We make control cables for small aircraft and boats, and we send the terminals out to be rolled on. I want our own hand-cranked bench roll swager, and other riggers want one too, so plan on 150 a year. It must cover 1/16 to 3/8 in cable. Start with dies for the 3/16 in MS20668 eye terminal, which goes from a 9.1 mm shank to 7.95 mm, within 0.25. Finished shanks are up to 80 mm long, and each pass should roll the whole length. Reckon on 50 kN between the rolls and 550 N m to turn them at 3/16 in, and 100 kN and 1,000 N m at 3/8 in. Nobody should need more than 200 N on the handle. For 3/8 in he may slip on a pipe that doubles its length.

One person loads terminal and cable, and they must stay in line while he cranks. There isn't always room for full turns, so short strokes have to work too. The work mustn't slip back more than 5 mm between strokes, and he must be able to back a bad one out. Changing cable size should take five minutes at most. Expect a few dozen terminals a day, metal scale everywhere, and grease only at overhaul.

It bolts to a steel bench, on a 350 x 130 mm pad at the rear edge with four M10 tapped holes centred on it, 280 x 76 mm apart. Two people carry it, so 60 kg at most. I'd like it to cost us under €2,500 to build. We're a small machine shop with one fitter, and there's no money for press tools or permanent moulds.

The designer's answer:

**What the rolls ask for**

The 3/8 in terminal sets the strength: 100 kN on each die and 1,000 N m for the pair. The 3/16 in terminal sets the accuracy. Fifty terminals a day at three passes, each half a die turn, make only 75 die turns, so static load sizes the bearings, not fatigue life. Quick die changes decide where the dies sit.

**Main choices**

| Question | Taken | Rejected, and why |
|---|---|---|
| Where the dies sit | Overhung in front of the frame | Between two frames: about 50 kN a bearing, but a die change means drawing the shafts |
| Reduction | Two stages, 13.5:1 | One 3:1 stage: 1,000 / 3 / 0.462 m = 720 N at the piped handle. One 13.5:1 stage: a 135-tooth, module 4 gear 540 mm across |
| Shank size | Fixed centres, ground dies | Adjustable centres: a movable seat under the full bearing load, and a setting to get wrong |
| Frame | Two bolted steel plates | A casting: it needs a pattern and still the same boring |

**Carrying 100 kN on an overhang**

The die's middle is 42 mm in front of the front bearing's middle, and the rear bearing is 63 mm behind that. The rear bearing therefore takes 100 x 42 / 63 = 67 kN and the front one 167 kN. A 22309 spherical roller bearing (45 x 100 x 36, static rating about 183 kN) and an NK 50/25 needle bearing (about 88 kN) carry these.

Shaft centres of 125 mm leave 25 mm between the front bearing seats, and the 20.3 mm guide slot runs there. The next bearing size, 110 mm outside, would leave 15 mm, and the slot would cut into both seats.

The front frame is 40 mm thick: 36 for the bearing and a 4 mm lip in front. The rear frame needs only 25 mm. Making it 40 as well would add up to 6.4 kg. Four M12 screws pull the frames together over spacer tubes, whose ends sit in 5 mm deep bored seats and so line the frames up.

Notches aside, the shaft is most stressed under the front bearing: 100 kN x 42 mm over a 45 mm section gives about 470 MPa, taking the reaction as a point load. That calls for a case-hardened shaft, and the rear needles need a hard track anyway. Behind that bearing, at the 1.5 mm fillet, 67 kN x 45 mm still gives 335 MPa before notch effect, so fatigue there must be worked out.

**Getting 7.95 mm from parts that stretch**

I estimate that the dies part by 0.1 mm plus 0.009 mm a kN. The groove keeps the 7.95 mm form but is ground 0.4 mm closer, so the idle pass is 7.55 mm high. The 124.9 mm dies run with 0.1 mm between their rims. The groove's sides flare by 30° to take the unrolled shank.

Each die has two 105° lobes. At 1.056 mm of terminal a degree that is 111 mm, of which about 92 mm is at full depth between the entry ramps. With the reliefs facing there is a 43 mm opening for loading.

**Drive, short strokes and backing out**

A bought ratchet lever, 231 mm long, turns a 10-tooth pinion. This drives a 45-tooth gear, whose shaft carries a second 10-tooth pinion. That turns one of two meshing 30-tooth roll gears, so the dies counter-rotate at equal speed.

A spring latch rides on the 45-tooth gear and props it if the work pushes back. One tooth is 8° there, 2.7° at the dies and 2.8 mm of terminal. To reverse, the operator turns the lever over on its 19 mm square, moves the handle to its outer face and holds the latch off with a wire.

The crank is 259 mm above the bench and a piped lever is 462 mm long, so it must swing past the bench edge. The lever and handle stud stay about 19 mm behind the pad.

**Keeping terminal and cable in line**

A 20 x 6 mm bar slides in the front frame behind the cover plate, with 155 mm of travel. A conical cup at one end centres the terminal's head. Two leaf clips with vee jaws hold the cable on the same axis. The terminal pushes the bar along as it feeds.

**Changing dies and keeping scale out**

One M10 screw clamps washer, die, sleeve and bearing ring against a shoulder on the shaft. The key is screwed to the shaft and stays there. Three felts round each sleeve, 4.8 mm thick in all, are squeezed into 4 mm behind the cover plate. A steel strip closes the gap between the frames over the gears.

The 45-tooth gear reaches 50 mm past the frame's left edge, where the guard alone is open to the front and fingers could touch the teeth. A side plate, bent from the same 2.5 mm sheet as the strip, closes it. The gear runs only 0.5 mm behind the guard's front edge, so the plate stands 1 mm in front of that edge and is held by a flange, with two M5 screws into the rear frame's left side.

**Materials and processes at 150 a year**

| Pieces | Material | Process and what it asks |
|---|---|---|
| Frames | S355 | Saw from flat bar, face, bore, paint; bearing and tube seats in one set-up, with lead-ins |
| Base | S235 | Mill, drill, paint; bolt slots open at the ends |
| Roll and pinion shafts | 16MnCr5 | Turn, mill or hob, case-harden, grind; fillets or reliefs at shoulders |
| Gears | 16MnCr5 | Turn, broach, hob, harden, grind bore; 0.1 mm side play on keys |
| Dies | O1 tool steel | Turn, mill, broach, harden, grind; round relief corners |
| Guard | A356 aluminium | Sand-cast, face, drill, paint; 5 mm walls, 1.5° draft |
| Cover plate; strip cover and side plate | S235; DC01 | Laser and countersink; laser, bend and drill; one thickness each |
| Nameplate | 5052 aluminium | Laser, paint; flat |
| Roll gear and die keys, latch bolt | 42CrMo4 | Machine from hardened and tempered bar |
| Guide bar, latch | C45 | Mill and drill; latch tip hardened |
| Spacer stop, crossbar, clip block, knob, lock nut | S235 | Machine from bar, blacken; flat or round faces to hold |
| Socket, adapter, sleeves, tubes, washers, latch collar, guide spacer, spring anchor | 11SMnPb30 | Turn from bar, zinc or blacken |
| Clips, latch spring | Spring steel | Cut and form 0.3 mm strip; coil |
| Lift wire | Stainless 304 | Bend |
| Felts | Felt | Cut from sheet |

Bearings, ratchet lever, handle, screws, pins, stop stud, shim and the large gear's key are bought. The guard is the only piece that needs a pattern.

**Order of assembly**

1. Press the coiled pins into the bare frames, then the bearings. Press the roll shafts into the front bearings.
2. Fit keys, roll gears in time, gear shaft and spacer tubes. Close with the rear frame and tie screws.
3. Draw the base onto the pins with its screws, then fit the strip cover.
4. Insert the crank shaft. Add large gear, latch, guard, side plate and lever.
5. Fit sleeves, felts, cover plate, die keys, dies and guide.
6. Bolt down and roll a sample.

**Check against the brief**

- **Cable range:** to be tested. Only the 3/16 in dies are designed; the other sizes need their own pairs, each with its own allowance for stretch.
- **7.95 mm within 0.25:** to be tested. I expect 7.85 to 7.92 after two or three passes.
- **80 mm shank:** met, about 92 mm.
- **100 kN:** to be tested. Static safety is 1.1 at the front bearing, and nearer 1.0 with tooth forces added. The front frame comes close to yield beside the crank bearing by estimate. There is no margin for a longer pipe, and 200 N on the allowed one can reach 1,247 N m. The frame stress must be calculated in full and an overload release added to the crank.
- **200 N on the handle:** 550 / 13.5 / 0.231 = 176 N at 3/16 in, and 160 N at 3/8 in with the pipe, before friction. That may take 12% at 3/16 in; beyond it the lever must grow. To be tested.
- **Staying in line:** cup and clips share one axis; straightness to be tested.
- **Short strokes and backing out:** short strokes met from 36° of crank, one latch tooth (8° x 4.5), plus the ratchet's own; backing out to be tested, since the latch may jam while the work pushes on it. The pull this needs on the wire has to be worked out first.
- **Slip-back under 5 mm:** met, 2.8 mm.
- **Five-minute change:** one screw a die; to be timed.
- **Scale and grease:** felts and covers fitted, grease packed at assembly; to be tested.
- **Bench:** met. The base is 296 x 110 mm, 305 mm long over the washers, on the 350 x 130 mm pad, with slots for the holes at 280 x 76 mm.
- **60 kg:** estimated at 52 kg; to be weighed.
- **€2,500 and 150 a year:** not costed; parts and shop hours must be priced before release. Plate frames, bought bearings and lever, and a single pattern serve both.

Two more weak spots remain. Above about 32 kN at the die the front bearing's inner ring may creep round its seat, because a tighter fit would use up the bearing's clearance. Both rated loads are higher, so fit and clearance class must be revised, or the ring locked. The base also goes on turned end for end, which shows only when the strip cover is fitted; one foot pin must move off the pattern to prevent it.

design.py (build123d, millimetres) builds the pieces and their assembly, and ends with product, the parts list, where each made piece names the folder of its shop programs. Its other words: bodies: what moves as one, the first standing still; joins: how the copies of a body hold; joints: a tree, each at 0 in the pose drawn; after: joints that move first; holds_by: the pair that keeps a setting, or hand, or load; stops: copies that meet at the end of a range; couples: gears, screws, belts and cables; followers: pushed along until they touch; springs: their two ends; order: each copy with the way it comes from, and how far; show: about six seconds of the product at work; stands: false if it is held, hung or bolted down; mounted: what a wall, door or bench holds; comes_out: pulls right out; yearly: how many are made in a year; spec: the ratings, loads, sizes and flows of such a product. Part 1 of 2:

FILE: design.py
"""Hand-cranked bench roll swager, fitted with straight-shank dies for 3/16 in cable."""
from math import acos, cos, degrees, pi, radians, sin, sqrt, tan

from build123d import *


def polar(r, angle, about=(0, 0)):
    return about[0] + r * cos(radians(angle)), about[1] + r * sin(radians(angle))


# Places on the frames are (x, height above the pass line); depths (y) run back from the front face.
PLAY, SLIP, PRESS, EDGE, SMALL_EDGE = 0.04, 0.03, 0.02, 0.8, 0.5
TAP_DEPTH = {4: (9, 11), 5: (13, 15), 6: (11, 13), 8: (14, 17), 10: (19, 23), 12: (25, 29)}  # thread, drill
CLEAR = {4: 4.5, 5: 5.5, 6: 6.6, 10: 11, 12: 13.5}
CSK_D = {4: 9, 5: 11.2, 6: 13.4}  # ISO 10642 heads

# Base and frames
BASE_L, BASE_W, BASE_T = 296, 110, 20
BOLT_X, BOLT_Y, BOLT_SLOT_X, BOLT_WASHER = 140, 38, 133, (25, 11, 2)
BOLT_L = 35
BENCH_Z = BOLT_L - BASE_T - BOLT_WASHER[2]  # the bolts reach this far into the tapped top of a steel bench
FRAME_W, FRAME_H, FRONT_T, GAP, REAR_T = 200, 270, 40, 32.5, 25
REAR_Y = FRONT_T + GAP
BACK_Y = REAR_Y + REAR_T
BASE_Z = BENCH_Z + BASE_T
PASS_Z = BASE_Z + FRAME_H / 2
FRAME_YS = (FRONT_T / 2, REAR_Y + REAR_T / 2)
FOOT_SCREW_X, FOOT_PIN_X, FOOT_CBORE = 58, 38, (18, 11)
FOOT_PIN_D, FOOT_PIN_L, FOOT_PIN_DEPTH, FOOT_THREAD = 10, 32, 17, (24, 28)
TIES = [(80, 115), (80, -115), (-80, -115), (-80, 55)]
TIE_CBORE, TUBE_SEAT = (20, 13), (20, 5)  # the tubes dowel the frames together, in seats bored with the bearings'
SPACER_TUBE = (TUBE_SEAT[0] - SLIP, CLEAR[12], GAP + 2 * TUBE_SEAT[1])
CLAMP_HOLES, CLAMP_D, CLAMP_RECESS = [(-68, -60), (-68, 30), (66, -25), (66, 25)], 6.6, (14, 6)  # hold the frames for facing and boring

# Gears: 13.5 turns of the crank to one of the dies
MODULE, BACKLASH = 4, 0.15
PINION, ROLL_GEAR, LARGE_GEAR = (10, 0.5, 50.8), (30, 0.71, 132.2), (45, 0, 188)  # teeth, shift, tip diameter
ROLL_CENTRES, PINION_CENTRES, CRANK_CENTRES = 125, 84.15, 111.9
ROLL_X, PINION_BEARING, CRANK_BEARING = 8, 139, 93
UPPER, LOWER = ROLLS = [(ROLL_X, ROLL_CENTRES / 2), (ROLL_X, -ROLL_CENTRES / 2)]
GEAR_AT = polar(PINION_CENTRES, PINION_BEARING, LOWER)
CRANK_AT = polar(CRANK_CENTRES, CRANK_BEARING, GEAR_AT)
FLOAT = 0.2  # end play
ROLL_GEAR_W, ROLL_GEAR_BORE, HUB_D, HUB_W, LARGE_GEAR_W = 28, 55, 72, GAP - 2 * FLOAT, 26
TIMING = 90 / ROLL_GEAR[0]  # keyway a quarter pitch off a tooth, so that both roll gears are alike

# Bearings and seals: bore, outside, width
MAIN_BEARING, MAIN_LIP_D, MAIN_RINGS, MAIN_EDGE = (45, 100, 36), 88, (58, 86), 1.5  # 22309
ROLL_NEEDLE = (50, 62, 25)  # NK 50/25
SMALL_NEEDLE, SMALL_LIP_D, PULLER_ROOM = (28, 42, 20), 30, (36, 3)  # NKS 28
SLEEVE_D, SLEEVE_BORE = 54, 45.1  # the 22309's abutment diameter, and a slip fit on its seat
FELT, SHIM = (SLEEVE_D, 70, 1.6), (28, 40, 0.5)
MAIN_Y = FRONT_T - MAIN_BEARING[2]
INNER_PRESS, MAIN_PRESS, NEEDLE_PRESS, KEY_PRESS = 0.03, 0.02, 0.05, 0.03  # the needle rings' squeeze comes out of their journals' play
SEAT_LEAD, SEAT_LEAD_ANGLE = 0.6, 60  # lead-in at each seat's mouth

# Dies
PASS_Y, DIE_W, DIE_D, DIE_BORE = -20, 26, ROLL_CENTRES - 0.1, 40
GROOVE_D = 7.95  # MS20668 terminal for 3/16 in cable, as swaged
DIE_SPREAD = 0.4  # the dies part this far in the finishing pass, so the idle pass is that much lower
GROOVE_CIRCLE = ROLL_CENTRES + DIE_SPREAD
GROOVE_FLARE, GROOVE_LIP_R = 30, 1  # the groove's sides open out to take the unswaged shank
ENTRY_D, ENTRY_MOUTH, ENTRY_ANGLE, ENTRY_L = 12, 9.6, 12, 20  # a ramp at each end of a lobe, so that its edge misses the shank
ENTRY_R = (ROLL_CENTRES - ENTRY_MOUTH + ENTRY_D) / 2
DIE_BORE_EDGE = 1
RELIEF_R, RELIEF_ANGLE, RELIEF_FILLET = 41, 75, 12
LOBE_END = 90 - RELIEF_ANGLE / 2
DIE_TURN = 12  # past the point where the keys face each other
DIE_WASHER, END_WASHER = (51, 10.5, 4), (35, 10.5, 4)  # outside, hole, thickness
DIE_FRONT, DIE_BACK = PASS_Y - DIE_W / 2, PASS_Y + DIE_W / 2

# Shafts, as (diameter, from y, to y), and keys, as (width, height, length, depth in the shaft)
JOURNAL, COLLAR_D, COLLAR_W, UNDERCUT_W, UNDERCUT, SHAFT_END = SMALL_NEEDLE[0] - PLAY, 33, 1.5, 2, 0.4, 1
DIE_KEY, GEAR_KEY, LARGE_KEY = (12, 10, 21, 6), (16, 10, 26, 6), (8, 7, 25, 4)  # the gears' have the sections of DIN 6885
KEY_CBORE, KEY_THREAD, KEY_CORNER, KEY_EDGE, KEY_ROOM, KEYWAY_R = (8, 4.4), (5.6, 6.8), 2.6, 0.6, 0.3, 0.5
KEY_PLAY = 0.1  # the hubs' keyways are broached this much wider than their keys
GEAR_Y, LARGE_GEAR_Y = FRONT_T + GAP / 2, BACK_Y + SHIM[2] + LARGE_GEAR_W / 2
DIE_KEY_Y, GEAR_KEY_Y = PASS_Y + 1, GEAR_Y - 0.5  # the die key stands back, so that the die starts on the shaft first
CRANK_CBORE, CRANK_WASHER, WASHER_PIN_HOLE, CRANK_PIN = (36, 9), (34, CLEAR[6], 5), 3.2, (3, 12, 10, 8)  # pin: diameter, length, radius, depth
SQUARE, RATCHET_Y, RATCHET_W = 19, 134, 23  # 3/4 in square drive
ROLL_FILLETS, PRESS_LEAD = (0.8, MAIN_EDGE, 1), (0.35, 2)  # at the three shoulders; the lead-in for the main bearing, radial and along
ROLL_STEP_Y = REAR_Y - ROLL_FILLETS[2] - FLOAT
SHAFT_SLEEVE = (SLEEVE_D, SLEEVE_BORE, MAIN_Y - DIE_BACK)  # the shaft screw clamps die, sleeve and inner ring against the gear seat's shoulder
DIE_STEP_Y = DIE_BACK + 0.5  # this shoulder stands back, so that the die bears on the sleeve alone
ROLL_SHAFT = [(DIE_BORE - PLAY, DIE_FRONT + 0.5, DIE_STEP_Y), (MAIN_BEARING[0] + INNER_PRESS, DIE_STEP_Y, FRONT_T),
              (ROLL_GEAR_BORE - SLIP, FRONT_T, ROLL_STEP_Y), (ROLL_NEEDLE[0] - PLAY, ROLL_STEP_Y, BACK_Y - 0.5)]
GEAR_SHAFT = [(JOURNAL, FRONT_T - SMALL_NEEDLE[2] + 1, FRONT_T + FLOAT), (COLLAR_D, FRONT_T + FLOAT, REAR_Y - FLOAT),
              (JOURNAL, REAR_Y - FLOAT, LARGE_GEAR_Y + LARGE_GEAR_W / 2)]
CRANK_SHAFT = [(JOURNAL, CRANK_CBORE[1] - FLOAT, BACK_Y + FLOAT), (COLLAR_D, BACK_Y + FLOAT, GEAR_SHAFT[2][2] + 1),
               (JOURNAL, GEAR_SHAFT[2][2] + 1, RATCHET_Y + RATCHET_W - 0.5)]
GEAR_PINION = (GEAR_SHAFT[1][1] + COLLAR_W, GEAR_SHAFT[1][2] - COLLAR_W)
CRANK_PINION = (CRANK_SHAFT[1][1] + COLLAR_W, CRANK_SHAFT[1][2])

# Covers
PLATE_X, PLATE_Z, PLATE_T, PLATE_HOLE_D = (-87, 75), (-117, 132), 3, SLEEVE_D + 1
PLATE_SLOT_W, BRIDGE_W, PLATE_CSK_D = 16, 60, 8.4  # DIN 965 heads
PLATE_SCREWS = [(-41, 121), (-78, -17), *[(ROLL_X + x, h) for x, h in
                [(40, 101), (40, 24), (-40, 24), (40, -24), (40, -101), (-40, -101)]]]
STRIP_W, STRIP_T, STRIP_R, STRIP_HALF, STRIP_H, STRIP_FOOT, STRIP_SCREW_X = 32, 2.5, 2.5, 95, FRAME_H - 1.5, 109, 103
NAMEPLATE, NAME_PINS, NAME_PIN_D, NAME_PIN_HOLE = (102, 24, 0.5), [(-45, 0), (45, 0)], 2.9, 2.6
GUARD_R, GUARD_H, GUARD_WALL, GUARD_LEFT, GUARD_TOP, GUARD_DRAFT, GUARD_FILLET = 104, 35, 5, -97, 137.5, 1.5, 3
GUARD_CORNERS = (10, 28, 50, 60)  # neck, top left, top right, bottom right
GUARD_OPENING_D, GUARD_CRANK_D = 150, 32
GUARD_CLAMPS = [polar(86, angle, GEAR_AT) for angle in (50, 180, 290)]  # hold the casting for facing
GUARD_SCREWS, GUARD_BOSS_D, GUARD_PAD = [(39, 36), (-7, -101)], 14, (18, 3)
WIRE_NOTCH, WIRE_RISE = (14, 4), 4
SIDE_GAP, SIDE_FLANGE, SIDE_H, SIDE_SCREWS = 1, 20, 180, (-47, 33)  # the side plate, of the centre cover's sheet; it clears guard and gear

# Reverse latch: it props the large gear
LATCH_AT, LATCH_TURN, LATCH_LIFT = polar(124, 68.5, GEAR_AT), -64.7, 9
LATCH_L, LATCH_W, LATCH_T, LATCH_PIN_D, LATCH_HEX, LATCH_HEX_H, LATCH_STUD_L = 48, 16, 12, 10, 16, 6, 12
LATCH_Y = BACK_Y + LATCH_HEX_H + FLOAT
LATCH_PIN_END = GUARD_H - GUARD_WALL - GUARD_PAD[1]
LATCH_COLLAR = (15, LATCH_PIN_D + 0.2, LATCH_PIN_END - LATCH_HEX_H - LATCH_T - 3 * FLOAT)
SPRING_D, SPRING_WIRE, SPRING_COILS, SPRING_FREE = 7, 0.7, 8, 23
SPRING_ARM, SPRING_SEAT_D, LATCH_SEAT, ANCHOR_SEAT, SPRING_HEIGHT = 17, 7.5, 2, 10, LATCH_Y + LATCH_T / 2 - BACK_Y
ANCHOR_GAP, ANCHOR_HEAD, THREAD_RELIEF, STUD_RELIEF_D = 3.5, (7, 19), 3.15, 6.2
SPRING_L = LATCH_SEAT + ANCHOR_GAP + ANCHOR_SEAT
ANCHOR_AT = polar(LATCH_W / 2 + ANCHOR_GAP + LATCH_HEX / 2, LATCH_TURN + 90, polar(SPRING_ARM, LATCH_TURN, LATCH_AT))
WIRE_D, WIRE_HOLE_D, WIRE_HEAD, WIRE_ARM, WIRE_R, WIRE_L, WIRE_LOOP_R, WIRE_LOOP = 2.5, 2.6, (4, 1), 36, 5, 66, 9, (8, 120)
WIRE_AT, WIRE_Y = polar(WIRE_ARM, LATCH_TURN, LATCH_AT), BACK_Y + WIRE_D / 2 + 0.3
WIRE_HOOK = LATCH_Y + LATCH_T - WIRE_Y

# Ratchet lever and handle
LEVER_L, LEVER_TURN, LEVER_T, LEVER_PLATE, LEVER_HEAD_R, LEVER_W, RATCHET_D = 231, 54, 7, 3.5, 27, 23, 36
LEVER_JOGGLE, LEVER_NECK, LEVER_RIVETS, LEVER_PINS = (67, 78), 125, (89, 181), (34, 57)
LEVER_Y = RATCHET_Y + RATCHET_W / 2
GRIP = [(3, 10), (18, 9), (44, 13.5), (68, 17.5), (83, 14), (90, 6)]  # distance from the lever, radius

# Feed guide
BAR_X, BAR_L, BAR_W, BAR_T, BAR_PLAY = -176, 307, 20, 6, 0.3
SOCKET_X, SOCKET_D, SOCKET_L, SOCKET_FLAT, SOCKET_SCREWS = -146, 35, 51, 16, (7, 21)
CONE_MOUTH_D, CONE_END_D, CONE_L, CONE_DEPTH = 31, 12, 35, 38
ADAPTER_L, ADAPTER_CBORE, CUP_D, CUP_ANGLE = 27, (11, 20), 20, 20  # small-terminal adapter
JACK_THREAD = 8  # an M8 screw in its bore jacks the adapter out of the cone
STOP_L, STOP_W, STOP_T = sum(SOCKET_SCREWS), 15, -PASS_Y - SOCKET_FLAT  # short, so that the socket runs up to the dies
SPACER = (19, CLEAR[6], 47)
CROSSBAR_W, CROSSBAR_T, CROSSBAR_HOLES, CROSSBAR_ENDS, CROSSBAR_SWING = 18, 10, 44, (7, 12), 35
CROSSBAR_X = SOCKET_X - SPACER[2] - CROSSBAR_T
STUD_X, STUD_L = -251, 200
NUT_D, NUT_W, NUT_EDGE, NUT_HOLES = 30, 11, 1.5, (5.5, 6, 4)  # tommy holes: diameter, depth, count
BLOCK_L, BLOCK_H, BLOCK_DEPTH, BLOCK_PITCH, BLOCK_THREAD = 22, 15, 15, 13, (5.2, 6.3)
BLOCK_X = BAR_X + BAR_L - BLOCK_L / 2 - 2
CLIP_T = 0.3  # spring strip, thin enough to open over 3/8 in cable
CLIP_FROM, CLIP_SCREW, CLIP_NOSE, CLIP_R = 4, 11, 37, 3.2
CLIP_CURL, VEE_ANGLE, VEE_R, VEE_FLANK = 182, 45, 4 * CLIP_T, 3.2  # a vee in each jaw centres the cable on the pass line
CLIP_PRELOAD = 9  # degrees that each jaw is bent further than it sits

# The work: an eye terminal on 3/16 in cable
EYE_X, EYE_D, EYE_HOLE_D, EYE_T, HEAD_END_D, SHANK_D, NECK, TERMINAL_L = -87, 18, 8, 4.8, 11, 9.1, (24, 35, 38), 97
CABLE_D, CABLE_LAY, STRAND_GROOVE, CABLE_DROOP = 4.8, 32, 0.4, (140, 165, 43)  # droop: from x, radius, angle

UP, DOWN = (Align.CENTER, Align.CENTER, Align.MIN), (Align.CENTER, Align.CENTER, Align.MAX)


# ---------------------------------------------------------------- shared features

def ring(outside, hole, length, edge=0):
    with BuildPart() as part:
        Cylinder(outside / 2, length, align=UP)
        if edge:
            chamfer(part.edges().filter_by(GeomType.CIRCLE), edge)
        Hole(hole / 2)
    return part.part


def drilled(d, depth):
    """What a 118 degree drill takes out below z = 0."""
    with BuildPart() as hole:
        Cylinder(d / 2, depth, align=DOWN)
        with Locations((0, 0, -depth)):
            Cone(0, d / 2, 0.3 * d, align=DOWN)
    return hole.part


def tap_drill(d):
    return {4: 3.3, 5: 4.2, 6: 5, 8: 6.8, 10: 8.5, 12: 10.2}[d]


def tapped(d, depths=None):
    """A blind thread below z = 0."""
    thread, drill = depths or TAP_DEPTH[d]
    with BuildPart() as hole:
        add(drilled(tap_drill(d), drill))
        Cylinder(d / 2, thread, align=DOWN)
    return hole.part


def from_below(points, z):
    return [Pos(*point, z) * Rot(180, 0, 0) for point in points]


def spur(teeth, shift, tip_d):
    """Outline of a 20 degree involute gear, with a tooth on +x."""
    pitch_r, pressure = MODULE * teeth / 2, radians(20)
    base_r, root_r = pitch_r * cos(pressure), pitch_r - (1.25 - shift) * MODULE
    thickness = MODULE * (pi / 2 + 2 * shift * tan(pressure)) - BACKLASH

    def half_angle(r):
        roll = acos(min(1, base_r / r))
        return degrees(thickness / (2 * pitch_r) + tan(pressure) - pressure - tan(roll) + roll)

    start = max(base_r, root_r - 0.2)
    flank = [polar(r, half_angle(r)) for r in (start + (tip_d / 2 - start) * (i / 5) ** 1.6 for i in range(6))]
    other = [(x, -y) for x, y in flank]
    with BuildSketch() as tooth:
        with BuildLine():
            Spline(flank)
            ThreePointArc(flank[-1], (tip_d / 2, 0), other[-1])
            Spline(other)
            Polyline(other[0], (0, 0), flank[0])
        make_face()
    with BuildSketch() as wheel:
        Circle(root_r)
        with PolarLocations(0, teeth):
            add(tooth.sketch)
    return wheel.sketch


def keyway_reach(d, key):
    return d / 2 + key[1] - key[3] + KEY_ROOM


def keyed_bore(d, key):
    with BuildSketch() as bore:
        Circle(d / 2)
        RectangleRounded(keyway_reach(d, key), key[0] + KEY_PLAY, KEYWAY_R, align=(Align.MIN, Align.CENTER))
    return bore.sketch


def key_outline(width, length):
    with BuildSketch() as outline:
        RectangleRounded(length, width, KEY_CORNER)
    return outline.sketch


def roll_key(width, height, length, _):
    """A key with small corners, which bears along most of a short seat; it stands on z = 0."""
    with BuildPart() as part:
        extrude(key_outline(width, length), height)
        chamfer(part.edges().filter_by(Axis.Z, reverse=True), KEY_EDGE)
    return part.part


def roll_keyseat_outline(key):
    """P9 wide."""
    return key_outline(key[0] - KEY_PRESS, key[2] + FLOAT)


def roll_keyseat(key):
    with BuildPart() as seat:
        extrude(roll_keyseat_outline(key), key[1])
        fillet(seat.edges().group_by(Axis.Z)[0], KEYWAY_R)
    return seat.part


def square_key(width, height, length, _):
    """A square-ended key, which bears along its whole length."""
    with BuildPart() as part:
        Box(length, width, height, align=UP)
    return part.part


def long_keyseat_outline(key):
    """P9 wide; the cutter's round ends lie beyond the square-ended key."""
    with BuildSketch() as outline:
        SlotOverall(key[2] + key[0], key[0] - KEY_PRESS)
    return outline.sketch


def seat_of(bearing):
    """Diameter and depth."""
    return bearing[1] - (MAIN_PRESS if bearing == MAIN_BEARING else NEEDLE_PRESS), bearing[2]


def bored(d, depth):
    """A seat below z = 0, with its lead-in."""
    with BuildPart() as seat:
        Cylinder(d / 2, depth, align=DOWN)
        Cone(d / 2, d / 2 + SEAT_LEAD, SEAT_LEAD / tan(radians(SEAT_LEAD_ANGLE / 2)), align=DOWN)
    return seat.part


def keyseat(d, size, y):
    """Where a key stands on its shaft."""
    return Location(Plane((d / 2 - size[3], 0, -y), x_dir=(0, 0, 1), z_dir=(1, 0, 0)))


def undercuts(steps):
    """Grinding reliefs at the shoulders of a shaft, as (diameter, from y, to y)."""
    return [(a[0] - 2 * UNDERCUT, a[2] - UNDERCUT_W, a[2]) if a[0] < b[0] else (b[0] - 2 * UNDERCUT, b[1], b[1] + UNDERCUT_W)
            for a, b in zip(steps, steps[1:]) if abs(a[0] - b[0]) > 1]


def shaft(steps):
    """A stepped shaft along z; z = 0 lies in the front frame's face."""
    with BuildPart() as part:
        for d, front, rear in steps:
            with Locations((0, 0, -rear)):
                Cylinder(d / 2, rear - front, align=UP)
        circles = part.edges().filter_by(GeomType.CIRCLE).sort_by(Axis.Z)
        chamfer([circles[0], circles[-1]], SHAFT_END)
        for d, front, rear in undercuts(steps):
            with Locations((0, 0, -rear)):
                add(ring(d + 3 * UNDERCUT, d, rear - front), mode=Mode.SUBTRACT)
    return part.part


# ---------------------------------------------------------------- base, frames and covers

def make_base():
    with BuildPart() as base:
        Box(BASE_L, BASE_W, BASE_T, align=UP)
        chamfer(base.edges().group_by(Axis.Z)[-1], EDGE)
        with BuildSketch():
            with GridLocations(BASE_L, 2 * BOLT_Y, 2, 2):
                SlotCenterToCenter(BASE_L - 2 * BOLT_SLOT_X, CLEAR[10])
        extrude(amount=BASE_T, mode=Mode.SUBTRACT)
        with Locations(from_below(base_holes(FOOT_SCREW_X), 0)):
            CounterBoreHole(CLEAR[10] / 2, FOOT_CBORE[0] / 2, FOOT_CBORE[1])
        with Locations(base_holes(FOOT_PIN_X)):
            Hole(FOOT_PIN_D / 2)
        with Locations([(x, GEAR_Y - BACK_Y / 2, BASE_T) for x in (-STRIP_SCREW_X, STRIP_SCREW_X)]):
            add(tapped(5), mode=Mode.SUBTRACT)
    return base.part


def base_holes(x):
    return [(side * x, y - BACK_Y / 2) for y in FRAME_YS for side in (-1, 1)]


def frame_blank(thickness):
    """What both frames share; the face toward the dies lies on z = 0."""
    with BuildPart() as frame:
        Box(FRAME_W, FRAME_H, thickness, align=DOWN)
        chamfer(frame.edges().filter_by(Axis.Z, reverse=True), EDGE)
        with Locations(*CLAMP_HOLES, *from_below(CLAMP_HOLES, -thickness)):
            Hole(CLAMP_D / 2)
            add(drilled(*CLAMP_RECESS), mode=Mode.SUBTRACT)
        with Locations(Plane.XZ.offset(FRAME_H / 2)):
            with Locations([(x, -thickness / 2) for x in (-FOOT_SCREW_X, FOOT_SCREW_X)]):
                add(tapped(10, FOOT_THREAD), mode=Mode.SUBTRACT)
            with Locations([(x, -thickness / 2) for x in (-FOOT_PIN_X, FOOT_PIN_X)]):
                add(drilled(FOOT_PIN_D, FOOT_PIN_DEPTH), mode=Mode.SUBTRACT)
    return frame.part

def make_front_frame():
    with BuildPart() as frame:
        add(frame_blank(FRONT_T))
        Box(FRAME_W, BAR_W + BAR_PLAY, BAR_T + BAR_PLAY, align=DOWN, mode=Mode.SUBTRACT)
        with Locations(from_below(ROLLS, -FRONT_T)):
            add(bored(*seat_of(MAIN_BEARING)), mode=Mode.SUBTRACT)
            Hole(MAIN_LIP_D / 2)
        with Locations(from_below([GEAR_AT, CRANK_AT], -FRONT_T)):
            add(bored(*seat_of(SMALL_NEEDLE)), mode=Mode.SUBTRACT)
            Hole(PULLER_ROOM[0] / 2, SMALL_NEEDLE[2] + PULLER_ROOM[1])
        with Locations(CRANK_AT):
            CounterBoreHole(SMALL_LIP_D / 2, CRANK_CBORE[0] / 2, CRANK_CBORE[1])
        with Locations(from_below(TIES, -FRONT_T)):
            add(bored(*TUBE_SEAT), mode=Mode.SUBTRACT)
            add(tapped(12), mode=Mode.SUBTRACT)
        with Locations(PLATE_SCREWS):
            add(tapped(4), mode=Mode.SUBTRACT)
    return frame.part

def make_rear_frame():
    with BuildPart() as frame:
        add(frame_blank(REAR_T))
        with Locations(ROLLS):
            add(bored(*seat_of(ROLL_NEEDLE)), mode=Mode.SUBTRACT)
        with Locations(GEAR_AT, CRANK_AT):
            add(bored(*seat_of(SMALL_NEEDLE)), mode=Mode.SUBTRACT)
            Hole(SMALL_LIP_D / 2)
        with Locations(TIES):
            add(bored(*TUBE_SEAT), mode=Mode.SUBTRACT)
        with Locations(from_below(TIES, -REAR_T)):
            CounterBoreHole(CLEAR[12] / 2, TIE_CBORE[0] / 2, TIE_CBORE[1])
        with Locations([Pos(-FRAME_W / 2, h, -REAR_T / 2) * Rot(0, -90, 0) for h in SIDE_SCREWS]):
            add(tapped(5), mode=Mode.SUBTRACT)
        for size, points in ((5, GUARD_SCREWS), (8, [LATCH_AT, ANCHOR_AT])):
            with Locations(from_below(points, -REAR_T)):
                add(tapped(size), mode=Mode.SUBTRACT)
    return frame.part


def make_spacer_tube():
    return ring(*SPACER_TUBE, SMALL_EDGE)


def make_centre_cover():
    outline = [(STRIP_FOOT, STRIP_T / 2), (STRIP_HALF - STRIP_T / 2, STRIP_T / 2), (STRIP_HALF - STRIP_T / 2, STRIP_H - STRIP_T / 2)]
    with BuildPart() as cover:
        with BuildLine(Plane.XZ) as middle:
            FilletPolyline(*outline, *[(-x, z) for x, z in outline[::-1]], radius=STRIP_R + STRIP_T / 2)
        with BuildSketch(Plane.YZ.offset(STRIP_FOOT)):
            Rectangle(STRIP_W, STRIP_T, align=(Align.CENTER, Align.MIN))
        sweep(path=middle.line)
        with GridLocations(2 * STRIP_SCREW_X, 0, 2, 1):
            Hole(CLEAR[5] / 2)
        with Locations(NAME_PINS):
            Hole(NAME_PIN_HOLE / 2)
    return cover.part


def make_nameplate():
    with BuildPart() as plate:
        with BuildSketch():
            RectangleRounded(*NAMEPLATE[:2], 1)
            with Locations(NAME_PINS):
                Circle(NAME_PIN_D / 2 + 0.15, mode=Mode.SUBTRACT)
        extrude(amount=NAMEPLATE[2])
    return plate.part


def cover_plate_outline():
    with BuildSketch() as outline:
        with Locations((PLATE_X[0], PLATE_Z[0])):
            Rectangle(PLATE_X[1] - PLATE_X[0], PLATE_Z[1] - PLATE_Z[0], align=Align.MIN)
        with Locations([(ROLL_X + side * (BRIDGE_W + FRAME_W) / 2, 0) for side in (-1, 1)]):
            SlotOverall(FRAME_W, PLATE_SLOT_W, mode=Mode.SUBTRACT)
        with Locations(ROLLS):
            Circle(PLATE_HOLE_D / 2, mode=Mode.SUBTRACT)
    return outline.sketch


def make_cover_plate():
    with BuildPart() as plate:
        extrude(cover_plate_outline(), PLATE_T)
        with Locations([(*point, PLATE_T) for point in PLATE_SCREWS]):
            CounterSinkHole(CLEAR[4] / 2, PLATE_CSK_D / 2, counter_sink_angle=90)
    return plate.part


def guard_outline(inset):
    x, h = GEAR_AT
    r, left, top = GUARD_R - inset, GUARD_LEFT + inset, GUARD_TOP - inset
    neck = (left, h + sqrt(r ** 2 - (left - x) ** 2))
    corners = [neck, (left, top), (x + r, top), (x + r, h - r)]
    with BuildSketch() as outline:
        with BuildLine():
            Polyline(*corners, (x, h - r))
            ThreePointArc((x, h - r), (x - r, h), neck)
        make_face()
        for corner, radius in zip(corners, GUARD_CORNERS):
            fillet(outline.vertices().sort_by_distance((*corner, 0))[0], radius + (inset if corner is neck else -inset))
    return outline.sketch


def guard_outside():
    """The joint face lies on z = 0."""
    with BuildPart() as body:
        extrude(guard_outline(0), GUARD_H, dir=(0, 0, -1), taper=GUARD_DRAFT)
        fillet(body.edges().group_by(Axis.Z)[0], GUARD_FILLET)
    return body.part


def guard_inside(pad_height=GUARD_PAD[1]):
    with BuildPart() as hollow:
        with BuildSketch() as mouth:
            add(guard_outline(GUARD_WALL))
            smooth = mouth.vertices()
            with Locations(GUARD_SCREWS):
                Circle(GUARD_BOSS_D / 2, mode=Mode.SUBTRACT)
            fillet([v for v in mouth.vertices() if min(v.distance(s) for s in smooth) > 0.01], GUARD_WALL)
        extrude(amount=GUARD_H - GUARD_WALL, dir=(0, 0, -1), taper=GUARD_DRAFT)
        fillet(hollow.edges().group_by(Axis.Z)[0], GUARD_FILLET)
        with Locations((*LATCH_AT, GUARD_WALL - GUARD_H)):
            Cylinder(GUARD_PAD[0] / 2, pad_height, align=UP, mode=Mode.SUBTRACT)
        fillet(hollow.edges(Select.LAST).filter_by(GeomType.CIRCLE).sort_by(Axis.Z)[0], 2)
        with Locations((*GEAR_AT, -GUARD_H)):
            Cone(GUARD_OPENING_D / 2, GUARD_OPENING_D / 2 + 0.5, GUARD_WALL, align=UP)
    return hollow.part


def make_guard():
    with BuildPart() as guard:
        add(guard_outside())
        add(guard_inside(), mode=Mode.SUBTRACT)
        with Locations(CRANK_AT):
            Hole(GUARD_CRANK_D / 2)
        with Locations(GUARD_CLAMPS):
            Hole(CLAMP_D / 2)
        with Locations(from_below([*GUARD_SCREWS, LATCH_AT], -GUARD_H)):
            CounterSinkHole(CLEAR[5] / 2, CSK_D[5] / 2, counter_sink_angle=90)
        with Locations((GEAR_AT[0] + GUARD_R, WIRE_AT[1] + WIRE_RISE)):
            Box(4 * GUARD_WALL, *WIRE_NOTCH, align=DOWN, mode=Mode.SUBTRACT)
    return guard.part


def make_side_plate():
    """It closes the guard's front beside the frame; z = 0 lies in the guard's joint face."""
    side, face = -FRAME_W / 2, SIDE_GAP + STRIP_T
    with BuildSketch() as section:
        Polygon((side, SIDE_GAP), (side, SIDE_FLANGE), (side - STRIP_T, SIDE_FLANGE), (side - STRIP_T, face),
                (-2 * GUARD_R, face), (-2 * GUARD_R, SIDE_GAP), align=None)
        fillet(section.vertices().sort_by_distance((side, SIDE_GAP, 0))[0], STRIP_R + STRIP_T)
        fillet(section.vertices().sort_by_distance((side - STRIP_T, face, 0))[0], STRIP_R)
    with BuildPart() as plate:
        extrude(Plane.XZ.offset(-GEAR_AT[1]) * section.sketch, SIDE_H / 2, both=True)
        with Locations(GEAR_AT):
            Cylinder(GUARD_R, 2 * REAR_T, mode=Mode.INTERSECT)
        with Locations([Pos(side, h, REAR_T / 2) * Rot(0, -90, 0) for h in SIDE_SCREWS]):
            Hole(CLEAR[5] / 2)
    return plate.part


def make_felt():
    return ring(FELT[1], FELT[0], FELT[2])


# ---------------------------------------------------------------- shafts, gears and dies

def roll_shaft_section():
    """Half of it, as (radius, z)."""
    (die, front, first), (seat, _, second), (gear, _, third), (race, _, rear) = [(d / 2, -a, -b) for d, a, b in ROLL_SHAFT]
    roots = [(die, first), (seat, second), (race, third)]
    with BuildSketch() as section:
        Polygon((0, rear), (race, rear), roots[2], (gear, third), (gear, second), roots[1], (seat, first - PRESS_LEAD[1]),
                (seat - PRESS_LEAD[0], first), roots[0], (die, front), (0, front), align=None)
        for root, radius in zip(roots, ROLL_FILLETS):
            fillet(section.vertices().sort_by_distance((*root, 0))[0], radius)
        for corner, size in (((die, front), SHAFT_END), ((gear, third), SMALL_EDGE), ((race, rear), SHAFT_END)):
            chamfer(section.vertices().sort_by_distance((*corner, 0))[0], size)
    return section.sketch


def make_roll_shaft():
    with BuildPart() as part:
        revolve(Plane.XZ * roll_shaft_section(), Axis.Z)
        for d, key, y in ((DIE_BORE, DIE_KEY, DIE_KEY_Y), (ROLL_GEAR_BORE, GEAR_KEY, GEAR_KEY_Y)):
            with Locations(keyseat(d, key, y)):
                add(roll_keyseat(key), mode=Mode.SUBTRACT)
        with Locations(keyseat(DIE_BORE, DIE_KEY, DIE_KEY_Y)):
            add(tapped(4, KEY_THREAD), mode=Mode.SUBTRACT)
        with Locations((0, 0, -ROLL_SHAFT[0][1])):
            add(tapped(10), mode=Mode.SUBTRACT)
    return part.part


def make_shaft_sleeve():
    return ring(*SHAFT_SLEEVE, SMALL_EDGE)


def make_gear_key():
    return roll_key(*GEAR_KEY)


def make_die_key():
    with BuildPart() as part:
        add(roll_key(*DIE_KEY))
        with Locations((0, 0, DIE_KEY[1])):
            CounterBoreHole(CLEAR[4] / 2, KEY_CBORE[0] / 2, KEY_CBORE[1])
    return part.part


def pinion_shaft(steps, face):
    with BuildPart() as part:
        add(shaft(steps))
        with BuildSketch(Plane.XY.offset(-face[1])):
            add(spur(*PINION))
        extrude(amount=face[1] - face[0])
        with Locations(from_below([(0, 0)], -steps[-1][2])):
            add(tapped(10), mode=Mode.SUBTRACT)
    return part.part


def make_gear_shaft():
    with BuildPart() as part:
        add(pinion_shaft(GEAR_SHAFT, GEAR_PINION))
        extrude(keyseat(SMALL_NEEDLE[0], LARGE_KEY, LARGE_GEAR_Y) * long_keyseat_outline(LARGE_KEY), LARGE_KEY[1], mode=Mode.SUBTRACT)
    return part.part


def make_crank_shaft():
    with BuildPart() as part:
        add(pinion_shaft(CRANK_SHAFT, CRANK_PINION))
        with BuildSketch(Plane.XY.offset(-RATCHET_Y)):
            Circle(JOURNAL)
            Rectangle(SQUARE, SQUARE, mode=Mode.SUBTRACT)
        extrude(amount=-RATCHET_W, mode=Mode.SUBTRACT)
        with Locations((0, 0, -CRANK_SHAFT[0][1])):
            add(tapped(6), mode=Mode.SUBTRACT)
            with Locations((CRANK_PIN[2], 0)):
                add(drilled(CRANK_PIN[0] - PRESS, CRANK_PIN[3] + 1), mode=Mode.SUBTRACT)
    return part.part


def make_crank_washer():
    with BuildPart() as washer:
        add(ring(*CRANK_WASHER, SMALL_EDGE))
        with Locations((0, 0, CRANK_WASHER[2])):
            CounterSinkHole(CLEAR[6] / 2, CSK_D[6] / 2, counter_sink_angle=90)
        with Locations((CRANK_PIN[2], 0)):
            Hole(WASHER_PIN_HOLE / 2)
    return washer.part


def make_roll_gear():
    with BuildPart() as gear:
        with BuildSketch():
            add(spur(*ROLL_GEAR), rotation=TIMING)
        extrude(amount=ROLL_GEAR_W / 2, both=True)
        Cylinder(HUB_D / 2, HUB_W)
        extrude(keyed_bore(ROLL_GEAR_BORE, GEAR_KEY), HUB_W, both=True, mode=Mode.SUBTRACT)
    return gear.part


def make_large_gear():
    with BuildPart() as gear:
        with BuildSketch():
            add(spur(*LARGE_GEAR))
            add(keyed_bore(SMALL_NEEDLE[0], LARGE_KEY), mode=Mode.SUBTRACT)
        extrude(amount=LARGE_GEAR_W / 2, both=True)
    return gear.part


def die_relief():
    """One of the two loading gaps, on +y."""
    with BuildSketch() as relief:
        Polygon((0, 0), polar(DIE_D, LOBE_END), polar(DIE_D, 180 - LOBE_END), align=None)
        Circle(RELIEF_R, mode=Mode.SUBTRACT)
        fillet(relief.vertices().sort_by(Axis.Y)[:2], RELIEF_FILLET)
    return relief.sketch


def die_section():
    """Half of it, as (radius, z): the groove is a vee with a round bottom and round lips."""
    bore, rim, side = DIE_BORE / 2, DIE_D / 2, DIE_W / 2
    apex = (GROOVE_CIRCLE - GROOVE_D / sin(radians(GROOVE_FLARE))) / 2
    lip = (rim - apex) * tan(radians(GROOVE_FLARE))
    with BuildSketch() as section:
        Polygon((bore, -side), (rim, -side), (rim, -lip), (apex, 0), (rim, lip), (rim, side), (bore, side), align=None)
        fillet(section.vertices().group_by(Axis.X)[1], GROOVE_D / 2)
        fillet(section.vertices().group_by(Axis.X)[-1].sort_by(Axis.Y)[1:3], GROOVE_LIP_R)
        chamfer(section.vertices().group_by(Axis.X)[-1].sort_by(Axis.Y)[::3], SMALL_EDGE)
        chamfer(section.vertices().group_by(Axis.X)[0], DIE_BORE_EDGE)
    return section.sketch


def make_die():
    with BuildPart() as die:
        revolve(Plane.XZ * die_section(), Axis.Z)
        with BuildSketch():
            with PolarLocations(0, 2):
                add(die_relief())
            add(keyed_bore(DIE_BORE, DIE_KEY))
        extrude(amount=DIE_W, both=True, mode=Mode.SUBTRACT)
        ends = [Pos(polar(ENTRY_R, side * LOBE_END)) * Rot(0, 0, side * (LOBE_END + ENTRY_ANGLE)) for side in (-1, 1)]
        with PolarLocations(0, 2), Locations(ends):
            Cylinder(ENTRY_D / 2, 2 * ENTRY_L, rotation=(90, 0, 0), mode=Mode.SUBTRACT)
    return die.part


def make_die_washer():
    return ring(*DIE_WASHER, EDGE)


def make_end_washer():
    return ring(*END_WASHER, EDGE)


# ---------------------------------------------------------------- reverse latch

def latch_outline(length=LATCH_L):
    with BuildSketch() as outline:
        Circle(LATCH_W / 2)
        Rectangle(length, LATCH_W, align=(Align.MIN, Align.CENTER))
    return outline.sketch


def make_latch():
    with BuildPart() as latch:
        extrude(latch_outline(), -LATCH_T)
        Hole(LATCH_PIN_D / 2)
        with Locations((WIRE_ARM, 0)):
            Hole(WIRE_HOLE_D / 2)
        with Locations(Pos(SPRING_ARM, LATCH_W / 2, -LATCH_T / 2) * Rot(-90, 0, 0)):
            Hole(SPRING_SEAT_D / 2, LATCH_SEAT)
    return latch.part


def hex_post(low, high):
    """A hexagon from z = low to high on an M8 stud; z = 0 lies in the frame's face."""
    with BuildPart() as post:
        with BuildSketch(Plane.XY.offset(low)):
            RegularPolygon(LATCH_HEX / 2, 6, major_radius=False)
        extrude(amount=high - low)
        with Locations((0, 0, low)):
            Cylinder(STUD_RELIEF_D / 2, THREAD_RELIEF, align=DOWN)
        with Locations((0, 0, -LATCH_STUD_L)):
            Cylinder(4, LATCH_STUD_L + low - THREAD_RELIEF, align=UP)
        chamfer(post.edges().sort_by(Axis.Z)[0], SHAFT_END)
    return post.part


def make_latch_bolt():
    with BuildPart() as bolt:
        add(hex_post(0, LATCH_HEX_H))
        Cylinder(LATCH_PIN_D / 2 - PLAY, LATCH_PIN_END, align=UP)
        with Locations((0, 0, LATCH_PIN_END)):
            add(tapped(5), mode=Mode.SUBTRACT)
    return bolt.part


def make_latch_collar():
    return ring(*LATCH_COLLAR, SMALL_EDGE)


def make_spring_anchor():
    with BuildPart() as anchor:
        add(hex_post(*ANCHOR_HEAD))
        with Locations(Pos(0, LATCH_HEX / 2, SPRING_HEIGHT) * Rot(-90, 0, 0)):
            Hole(SPRING_SEAT_D / 2, ANCHOR_SEAT)
    return anchor.part


def make_latch_spring():
    return ring(SPRING_D, SPRING_D - 2 * SPRING_WIRE, SPRING_L)


def bent_wire(hook):
    with BuildPart() as wire:
        with BuildLine() as path:
            FilletPolyline((0, hook), (0, 0), (WIRE_L, 0), radius=WIRE_R)
            turn = JernArc((WIRE_L, 0), (1, 0), WIRE_LOOP_R, 180)
            top = Line(turn @ 1, turn @ 1 - (WIRE_LOOP[0], 0))
            JernArc(top @ 1, top % 1, WIRE_LOOP_R, WIRE_LOOP[1])
        with BuildSketch(Plane.XZ.offset(-hook)):
            Circle(WIRE_D / 2)
        sweep(path=path.line)
    return wire.part


def make_lift_wire():
    with BuildPart() as wire:
        add(bent_wire(WIRE_HOOK))
        with BuildSketch(Plane.XZ.offset(-WIRE_HOOK)):
            Circle(WIRE_HEAD[0] / 2)
        extrude(amount=-WIRE_HEAD[1])
    return wire.part


# ---------------------------------------------------------------- feed guide

BAR_SCREWS = {5: [SOCKET_X + x - BAR_X for x in SOCKET_SCREWS], 4: [BLOCK_X + side * BLOCK_PITCH / 2 - BAR_X for side in (-1, 1)]}


def make_guide_bar():
    with BuildPart() as bar:
        Box(BAR_L, BAR_W, BAR_T, align=(Align.MIN, Align.CENTER, Align.MAX))
        for size, places in BAR_SCREWS.items():
            with Locations(from_below([(x, 0) for x in places], -BAR_T)):
                CounterSinkHole(CLEAR[size] / 2, CSK_D[size] / 2, counter_sink_angle=90)
    return bar.part

def make_spacer_stop():
    with BuildPart() as stop:
        with BuildSketch():
            Rectangle(STOP_L, STOP_W, align=(Align.MIN, Align.CENTER))
            with Locations([(x, 0) for x in SOCKET_SCREWS]):
                Circle(CLEAR[5] / 2, mode=Mode.SUBTRACT)
        extrude(amount=STOP_T)
    return stop.part


def cone_d(depth):
    return CONE_MOUTH_D - (CONE_MOUTH_D - CONE_END_D) * depth / CONE_L


def make_socket():
    with BuildPart() as socket:
        add(ring(SOCKET_D, CLEAR[6], SOCKET_L, EDGE))
        with Locations((0, 0, SOCKET_L)):
            Cone(CONE_END_D / 2, CONE_MOUTH_D / 2, CONE_L, align=DOWN, mode=Mode.SUBTRACT)
            Hole(CONE_END_D / 2, CONE_DEPTH)
        split(bisect_by=Plane.YZ.offset(SOCKET_FLAT), keep=Keep.BOTTOM)
        with Locations([Pos(SOCKET_FLAT, 0, z) * Rot(0, 90, 0) for z in SOCKET_SCREWS]):
            Hole(2.5, SOCKET_FLAT)
    return socket.part


def make_adapter():
    with BuildPart() as adapter:
        Cone(cone_d(ADAPTER_L) / 2, CONE_MOUTH_D / 2, ADAPTER_L, align=DOWN)
        CounterBoreHole(JACK_THREAD / 2, ADAPTER_CBORE[0] / 2, ADAPTER_CBORE[1])
        CounterSinkHole(JACK_THREAD / 2, CUP_D / 2, counter_sink_angle=2 * CUP_ANGLE)
    return adapter.part


def make_guide_spacer():
    return ring(*SPACER, SMALL_EDGE)


def make_crossbar():
    with BuildPart() as bar:
        with Locations((-CROSSBAR_ENDS[0], 0)):
            Box(CROSSBAR_HOLES + sum(CROSSBAR_ENDS), CROSSBAR_W, CROSSBAR_T, align=(Align.MIN, Align.CENTER, Align.MIN))
        Hole(3)
        with Locations((CROSSBAR_HOLES, 0)):
            Hole(5)
    return bar.part

def make_capstan_nut():
    with BuildPart() as nut:
        add(ring(NUT_D, 10, NUT_W, NUT_EDGE))
        with Locations([Rot(0, 0, 360 / NUT_HOLES[2] * i) * Pos(NUT_D / 2, 0, NUT_W / 2) * Rot(0, 90, 0) for i in range(NUT_HOLES[2])]):
            add(drilled(*NUT_HOLES[:2]), mode=Mode.SUBTRACT)
    return nut.part


def make_clip_block():
    with BuildPart() as block:
        Box(BLOCK_L, BLOCK_DEPTH, BLOCK_H, align=(Align.CENTER, Align.MAX, Align.CENTER))
        with Locations((0, -CLIP_SCREW)), GridLocations(BLOCK_PITCH, 0, 2, 1):
            Hole(2)
        with Locations(Rot(-90, 0, 0)), GridLocations(BLOCK_PITCH, 0, 2, 1):
            add(tapped(4, BLOCK_THREAD), mode=Mode.SUBTRACT)
    return block.part


def clip_line():
    """The middle of the leaf's thickness, as (y, z)."""
    apex = Vector(PASS_Y, (CABLE_D + CLIP_T) / 2 / cos(radians(VEE_ANGLE)) - BLOCK_H / 2)
    with BuildLine() as middle:
        leg = Line((-CLIP_FROM, CLIP_T / 2), (-CLIP_NOSE, CLIP_T / 2))
        nose = JernArc(leg @ 1, leg % 1, CLIP_R + CLIP_T / 2, CLIP_CURL)
        ridge = Axis(nose @ 1, nose % 1).intersect(Axis(apex, polar(1, VEE_ANGLE)))
        FilletPolyline(nose @ 1, ridge, apex, apex + polar(VEE_FLANK, -VEE_ANGLE), radius=VEE_R + CLIP_T / 2)
    return middle.wire()


def make_clip():
    """The upper leaf; it lies on z = 0 and reaches toward -y. The lower one is the same, turned over."""
    with BuildPart() as clip:
        with BuildSketch(Plane.XZ.offset(CLIP_FROM)):
            Rectangle(BLOCK_L, CLIP_T, align=(Align.CENTER, Align.MIN))
        sweep(path=Plane.YZ * clip_line())
        with Locations((0, -CLIP_SCREW, CLIP_T)), GridLocations(BLOCK_PITCH, 0, 2, 1):
            Hole(CLEAR[4] / 2, CLIP_T)
    return clip.part


# ---------------------------------------------------------------- bought parts

def screw(d, length, head, drive, cross=False):
    """A screw from its head's half section, (radius, z) from the top outward and down to the shank."""
    top = head[0][1]
    with BuildPart() as part:
        with BuildSketch(Plane.XZ):
            Polygon((0, top), (0, -length), (0.4 * d, -length), (d / 2, 0.1 * d - length), *head[::-1], align=None)
        revolve(axis=Axis.Z)
        with BuildSketch(Plane.XY.offset(top)):
            if cross:
                Rectangle(drive, drive / 4.5)
                Rectangle(drive / 4.5, drive)
            else:
                RegularPolygon(drive / 2, 6, major_radius=False)
        extrude(amount=-0.4 * d, mode=Mode.SUBTRACT)
    return part.part


def cap_screw(d, length):  # ISO 4762
    r, drive = {4: (3.5, 3), 6: (5, 5), 10: (8, 8), 12: (9, 10)}[d]
    return screw(d, length, [(r - d / 10, d), (r, 0.9 * d), (r, 0), (d / 2, 0)], drive)


def flat_screw(d, length):  # ISO 10642
    return screw(d, length, [(CSK_D[d] / 2, 0), (d / 2, (d - CSK_D[d]) / 2)], {4: 2.5, 5: 3, 6: 4}[d])


def button_screw(d, length):  # ISO 7380
    dome = [(0.39, 0.55), (0.65, 0.42), (0.86, 0.22), (0.95, 0.08), (0.95, 0), (0.5, 0)]
    return screw(d, length, [(r * d, z * d) for r, z in dome], {4: 2.5, 5: 3}[d])


def hexagon(flats, height):
    with BuildPart() as part:
        with BuildSketch():
            RegularPolygon(flats / 2, 6, major_radius=False)
        extrude(amount=height)
        with BuildSketch(Plane.XZ):
            Polygon((0, 0), (flats / 2, 0), (0.6 * flats, flats / 14), (0.6 * flats, height - flats / 14), (flats / 2, height), (0, height), align=None)
        revolve(axis=Axis.Z, mode=Mode.INTERSECT)
    return part.part


def make_bench_bolt():
    with BuildPart() as bolt:
        add(hexagon(16, 6.4))
        Cylinder(5, BOLT_L, align=DOWN)
    return bolt.part


def nut(d, flats, height):
    with BuildPart() as part:
        add(hexagon(flats, height))
        Hole(d / 2)
    return part.part


def make_drive_screw():
    with BuildPart() as pin:
        Cylinder(2.7, 1.9, align=UP)
        fillet(pin.edges().sort_by(Axis.Z)[-1], 1.8)
        with BuildSketch():  # seven flutes, which cut into the hole; drawn straight
            Polygon(*[polar(NAME_PIN_D / 2 - i % 2 * 0.25, 180 / 7 * i) for i in range(14)], align=None)
        extrude(amount=-4.8)
    return pin.part


def make_outer_ring():
    # the rollers are drawn as one ring with it
    with BuildPart() as bearing:
        add(ring(MAIN_BEARING[1], MAIN_RINGS[1], MAIN_BEARING[2], MAIN_EDGE))
        with Locations((0, 0, 2)):
            add(ring(MAIN_RINGS[1], MAIN_RINGS[0] + PLAY, MAIN_BEARING[2] - 4))
    return bearing.part


def make_inner_ring():
    with BuildPart() as bearing:
        add(ring(MAIN_RINGS[0], MAIN_BEARING[0], MAIN_BEARING[2]))
        chamfer(bearing.edges().filter_by(GeomType.CIRCLE).sort_by(SortBy.RADIUS)[:2], MAIN_EDGE)
    return bearing.part


def make_ratchet_lever():
    """Two joggled plates, riveted together, with the pawl between them; the arm lies on +x."""
    near, far = LEVER_JOGGLE
    head, arm = RATCHET_W / 2 - 0.5, LEVER_T / 2
    with BuildPart() as lever:
        with BuildSketch():
            with BuildLine():
                side = Line(polar(LEVER_HEAD_R, 80), (near, 15.5))
                Spline(side @ 1, (LEVER_NECK, LEVER_W / 2), tangents=(side % 1, (1, 0)))
                Line((LEVER_NECK, LEVER_W / 2), (LEVER_L, LEVER_W / 2))
                mirror(about=Plane.XZ)
                ThreePointArc((LEVER_L, LEVER_W / 2), (LEVER_L + LEVER_W / 2, 0), (LEVER_L, -LEVER_W / 2))
                ThreePointArc(polar(LEVER_HEAD_R, 80), (-LEVER_HEAD_R, 0), polar(LEVER_HEAD_R, -80))
            make_face()
        extrude(amount=head, both=True)
        with BuildSketch(Plane.XZ) as edge_view:
            upper = [(2 * LEVER_L, arm), (far, arm), (near, head), (-LEVER_L, head)]
            Polygon(*upper, *[(x, -z) for x, z in upper[::-1]], align=None)
            fillet(edge_view.vertices().filter_by_position(Axis.X, near, far), 5)
            gap = head - LEVER_PLATE
            Polygon((LEVER_HEAD_R, -gap), (near - 2, -gap), (far - 2, 0), (near - 2, gap), (LEVER_HEAD_R, gap), align=None, mode=Mode.SUBTRACT)
        extrude(amount=2 * LEVER_HEAD_R, both=True, mode=Mode.INTERSECT)
        with Locations((sum(LEVER_PINS) / 2, 0)):
            Box(LEVER_PINS[1] - LEVER_PINS[0] + 10, 30, 2 * gap)
        with Locations([(x, 0) for x in LEVER_PINS]):
            Cylinder(4.5, 2 * head + 1.6)
        with Locations((LEVER_PINS[1] + 4, 0)), GridLocations(0, 25, 1, 2):
            Cylinder(1.75, 2 * head + 1.6)
        with Locations([(x, 0) for x in LEVER_RIVETS]):
            Cylinder(3.75, LEVER_T + 2)
            Hole(1.75)
        Hole(RATCHET_D / 2 + PLAY)
        with Locations((LEVER_L, 0)):
            Hole(5.1)
    return lever.part


def make_ratchet_wheel():
    with BuildPart() as wheel:
        with BuildSketch():
            Circle(RATCHET_D / 2)
            Rectangle(SQUARE + 0.1, SQUARE + 0.1, mode=Mode.SUBTRACT)
        extrude(amount=RATCHET_W / 2, both=True)
    return wheel.part


def make_handle_spindle():
    with BuildPart() as spindle:
        Cylinder(GRIP[0][1], GRIP[0][0] - FLOAT, align=UP)
        Cylinder(5, GRIP[-1][0], align=UP)
        Cylinder(5, LEVER_T + 9, align=DOWN)
    return spindle.part


def make_grip():
    with BuildPart() as grip:
        with BuildSketch(Plane.XZ):
            with BuildLine():
                skin = Spline([(r, z) for z, r in GRIP])
                Polyline(skin @ 1, (5.1, GRIP[-1][0]), (5.1, GRIP[0][0]), skin @ 0)
            make_face()
        revolve(axis=Axis.Z)
    return grip.part


def make_terminal():
    swaged = (GROOVE_D - DIE_SPREAD) / 2 - PRESS  # drawn to the idle pass, since the dies are drawn unloaded
    with BuildPart() as terminal:
        with BuildSketch():
            with BuildLine():
                shoulder = polar(EYE_D / 2, 80)
                ThreePointArc((-EYE_D / 2, 0), polar(EYE_D / 2, 130), shoulder)
                Polyline(shoulder, (NECK[0], HEAD_END_D / 2), (NECK[0], SHANK_D / 2), (NECK[1], SHANK_D / 2), (NECK[2], swaged),
                         (TERMINAL_L, swaged), (TERMINAL_L, CABLE_D / 2), (NECK[1], CABLE_D / 2), (NECK[1], 0), (-EYE_D / 2, 0))
            make_face()
        revolve(axis=Axis.X)
        with BuildSketch(Plane.XZ):
            Polygon((-EYE_D, EYE_T / 2), (NECK[0] - 10, EYE_T / 2), (NECK[0] + 10, EYE_D / 2 + 1), (-EYE_D, EYE_D / 2 + 1), align=None)
            mirror(about=Plane.XZ)
        extrude(amount=EYE_D, both=True, mode=Mode.SUBTRACT)
        Hole(EYE_HOLE_D / 2)
    return terminal.part


def make_cable():
    """Six strands laid round a core."""
    with BuildLine() as path:
        straight = Line((NECK[1], 0), (CABLE_DROOP[0] - EYE_X, 0))
        JernArc(straight @ 1, (1, 0), CABLE_DROOP[1], -CABLE_DROOP[2])
    with BuildSketch() as section:
        with BuildLine():
            Spline([polar(CABLE_D / 2 - i % 2 * STRAND_GROOVE, 30 * i) for i in range(12)], periodic=True)
        make_face()
    centre = path.wire()
    count = round(8 * centre.length / CABLE_LAY)
    places = [Plane(centre @ (i / count), (0, 0, 1), centre % (i / count)).location * Rot(0, 0, 45 * i) for i in range(count + 1)]
    with BuildPart() as cable:
        loft([place * section.face() for place in places])
    return cable.part


# ---------------------------------------------------------------- assembly

def spot(point, y):
    return [point[0], y, PASS_Z + point[1]]


def front(point, y, turn=0):
    """Own z toward the operator, turned anticlockwise as he sees it."""
    return Pos(*spot(point, y)) * Rot(90, 0, 0) * Rot(0, 0, turn)


def back(point, y, turn=0):
    return front(point, y, turn) * Rot(180, 0, 0)


def in_line(x):
    """Own z along the pass line, own x toward the frame."""
    return Location(Plane((x, PASS_Y, PASS_Z), x_dir=(0, 1, 0), z_dir=(1, 0, 0)))


def meshed(turn, teeth, bearing, mate_teeth):
    """How far a gear is turned that meshes with a given one and lies on that bearing from it."""
    return bearing + 180 + (180 - (turn - bearing) * teeth) / mate_teeth


ROLL_TURNS = (-90 - DIE_TURN, 90 + DIE_TURN)
GEAR_TURN = meshed(ROLL_TURNS[1] + TIMING, ROLL_GEAR[0], PINION_BEARING, PINION[0])
CRANK_TURN = meshed(GEAR_TURN, LARGE_GEAR[0], CRANK_BEARING, PINION[0])
HANDLE_AT = polar(LEVER_L, LEVER_TURN, CRANK_AT)
SPRING_FOOT = polar(LATCH_W / 2 - LATCH_SEAT, LATCH_TURN + 90, polar(SPRING_ARM, LATCH_TURN, LATCH_AT))
CROSSBAR_TURN = -90 - CROSSBAR_SWING
ON_STUD = Rot(0, 0, CROSSBAR_TURN) * Pos(CROSSBAR_HOLES, 0)

if __name__ == "__main__":
    base = Pos(0, BACK_Y / 2, BENCH_Z)
    rolls = [front(point, 0, turn) for point, turn in zip(ROLLS, ROLL_TURNS)]
    gear_shaft, crank = front(GEAR_AT, 0, GEAR_TURN), front(CRANK_AT, 0, CRANK_TURN)
    bolts = [base * Pos(x, y, BASE_T) for x in (-BOLT_X, BOLT_X) for y in (-BOLT_Y, BOLT_Y)]
    block = Pos(BLOCK_X, 0, PASS_Z)
    leaves = [block * Rot(0, turn, 0) * Pos(0, 0, BLOCK_H / 2) for turn in (0, 180)]
    nameplate = Pos(0, GEAR_Y, BASE_Z + STRIP_H)
    small_needle = ring(SMALL_NEEDLE[1], SMALL_NEEDLE[0], SMALL_NEEDLE[2], SMALL_EDGE)
    roll_shaft, roll_gear, die, felt = make_roll_shaft(), make_roll_gear(), make_die(), make_felt()
    assembly = Compound(children=[
        base * make_base(),  # Base-1
        front((0, 0), 0) * make_front_frame(),  # Front frame-1
        front((0, 0), REAR_Y) * make_rear_frame(),  # Rear frame-1
        *[back(p, FRONT_T - TUBE_SEAT[1]) * make_spacer_tube() for p in TIES],  # Spacer tube
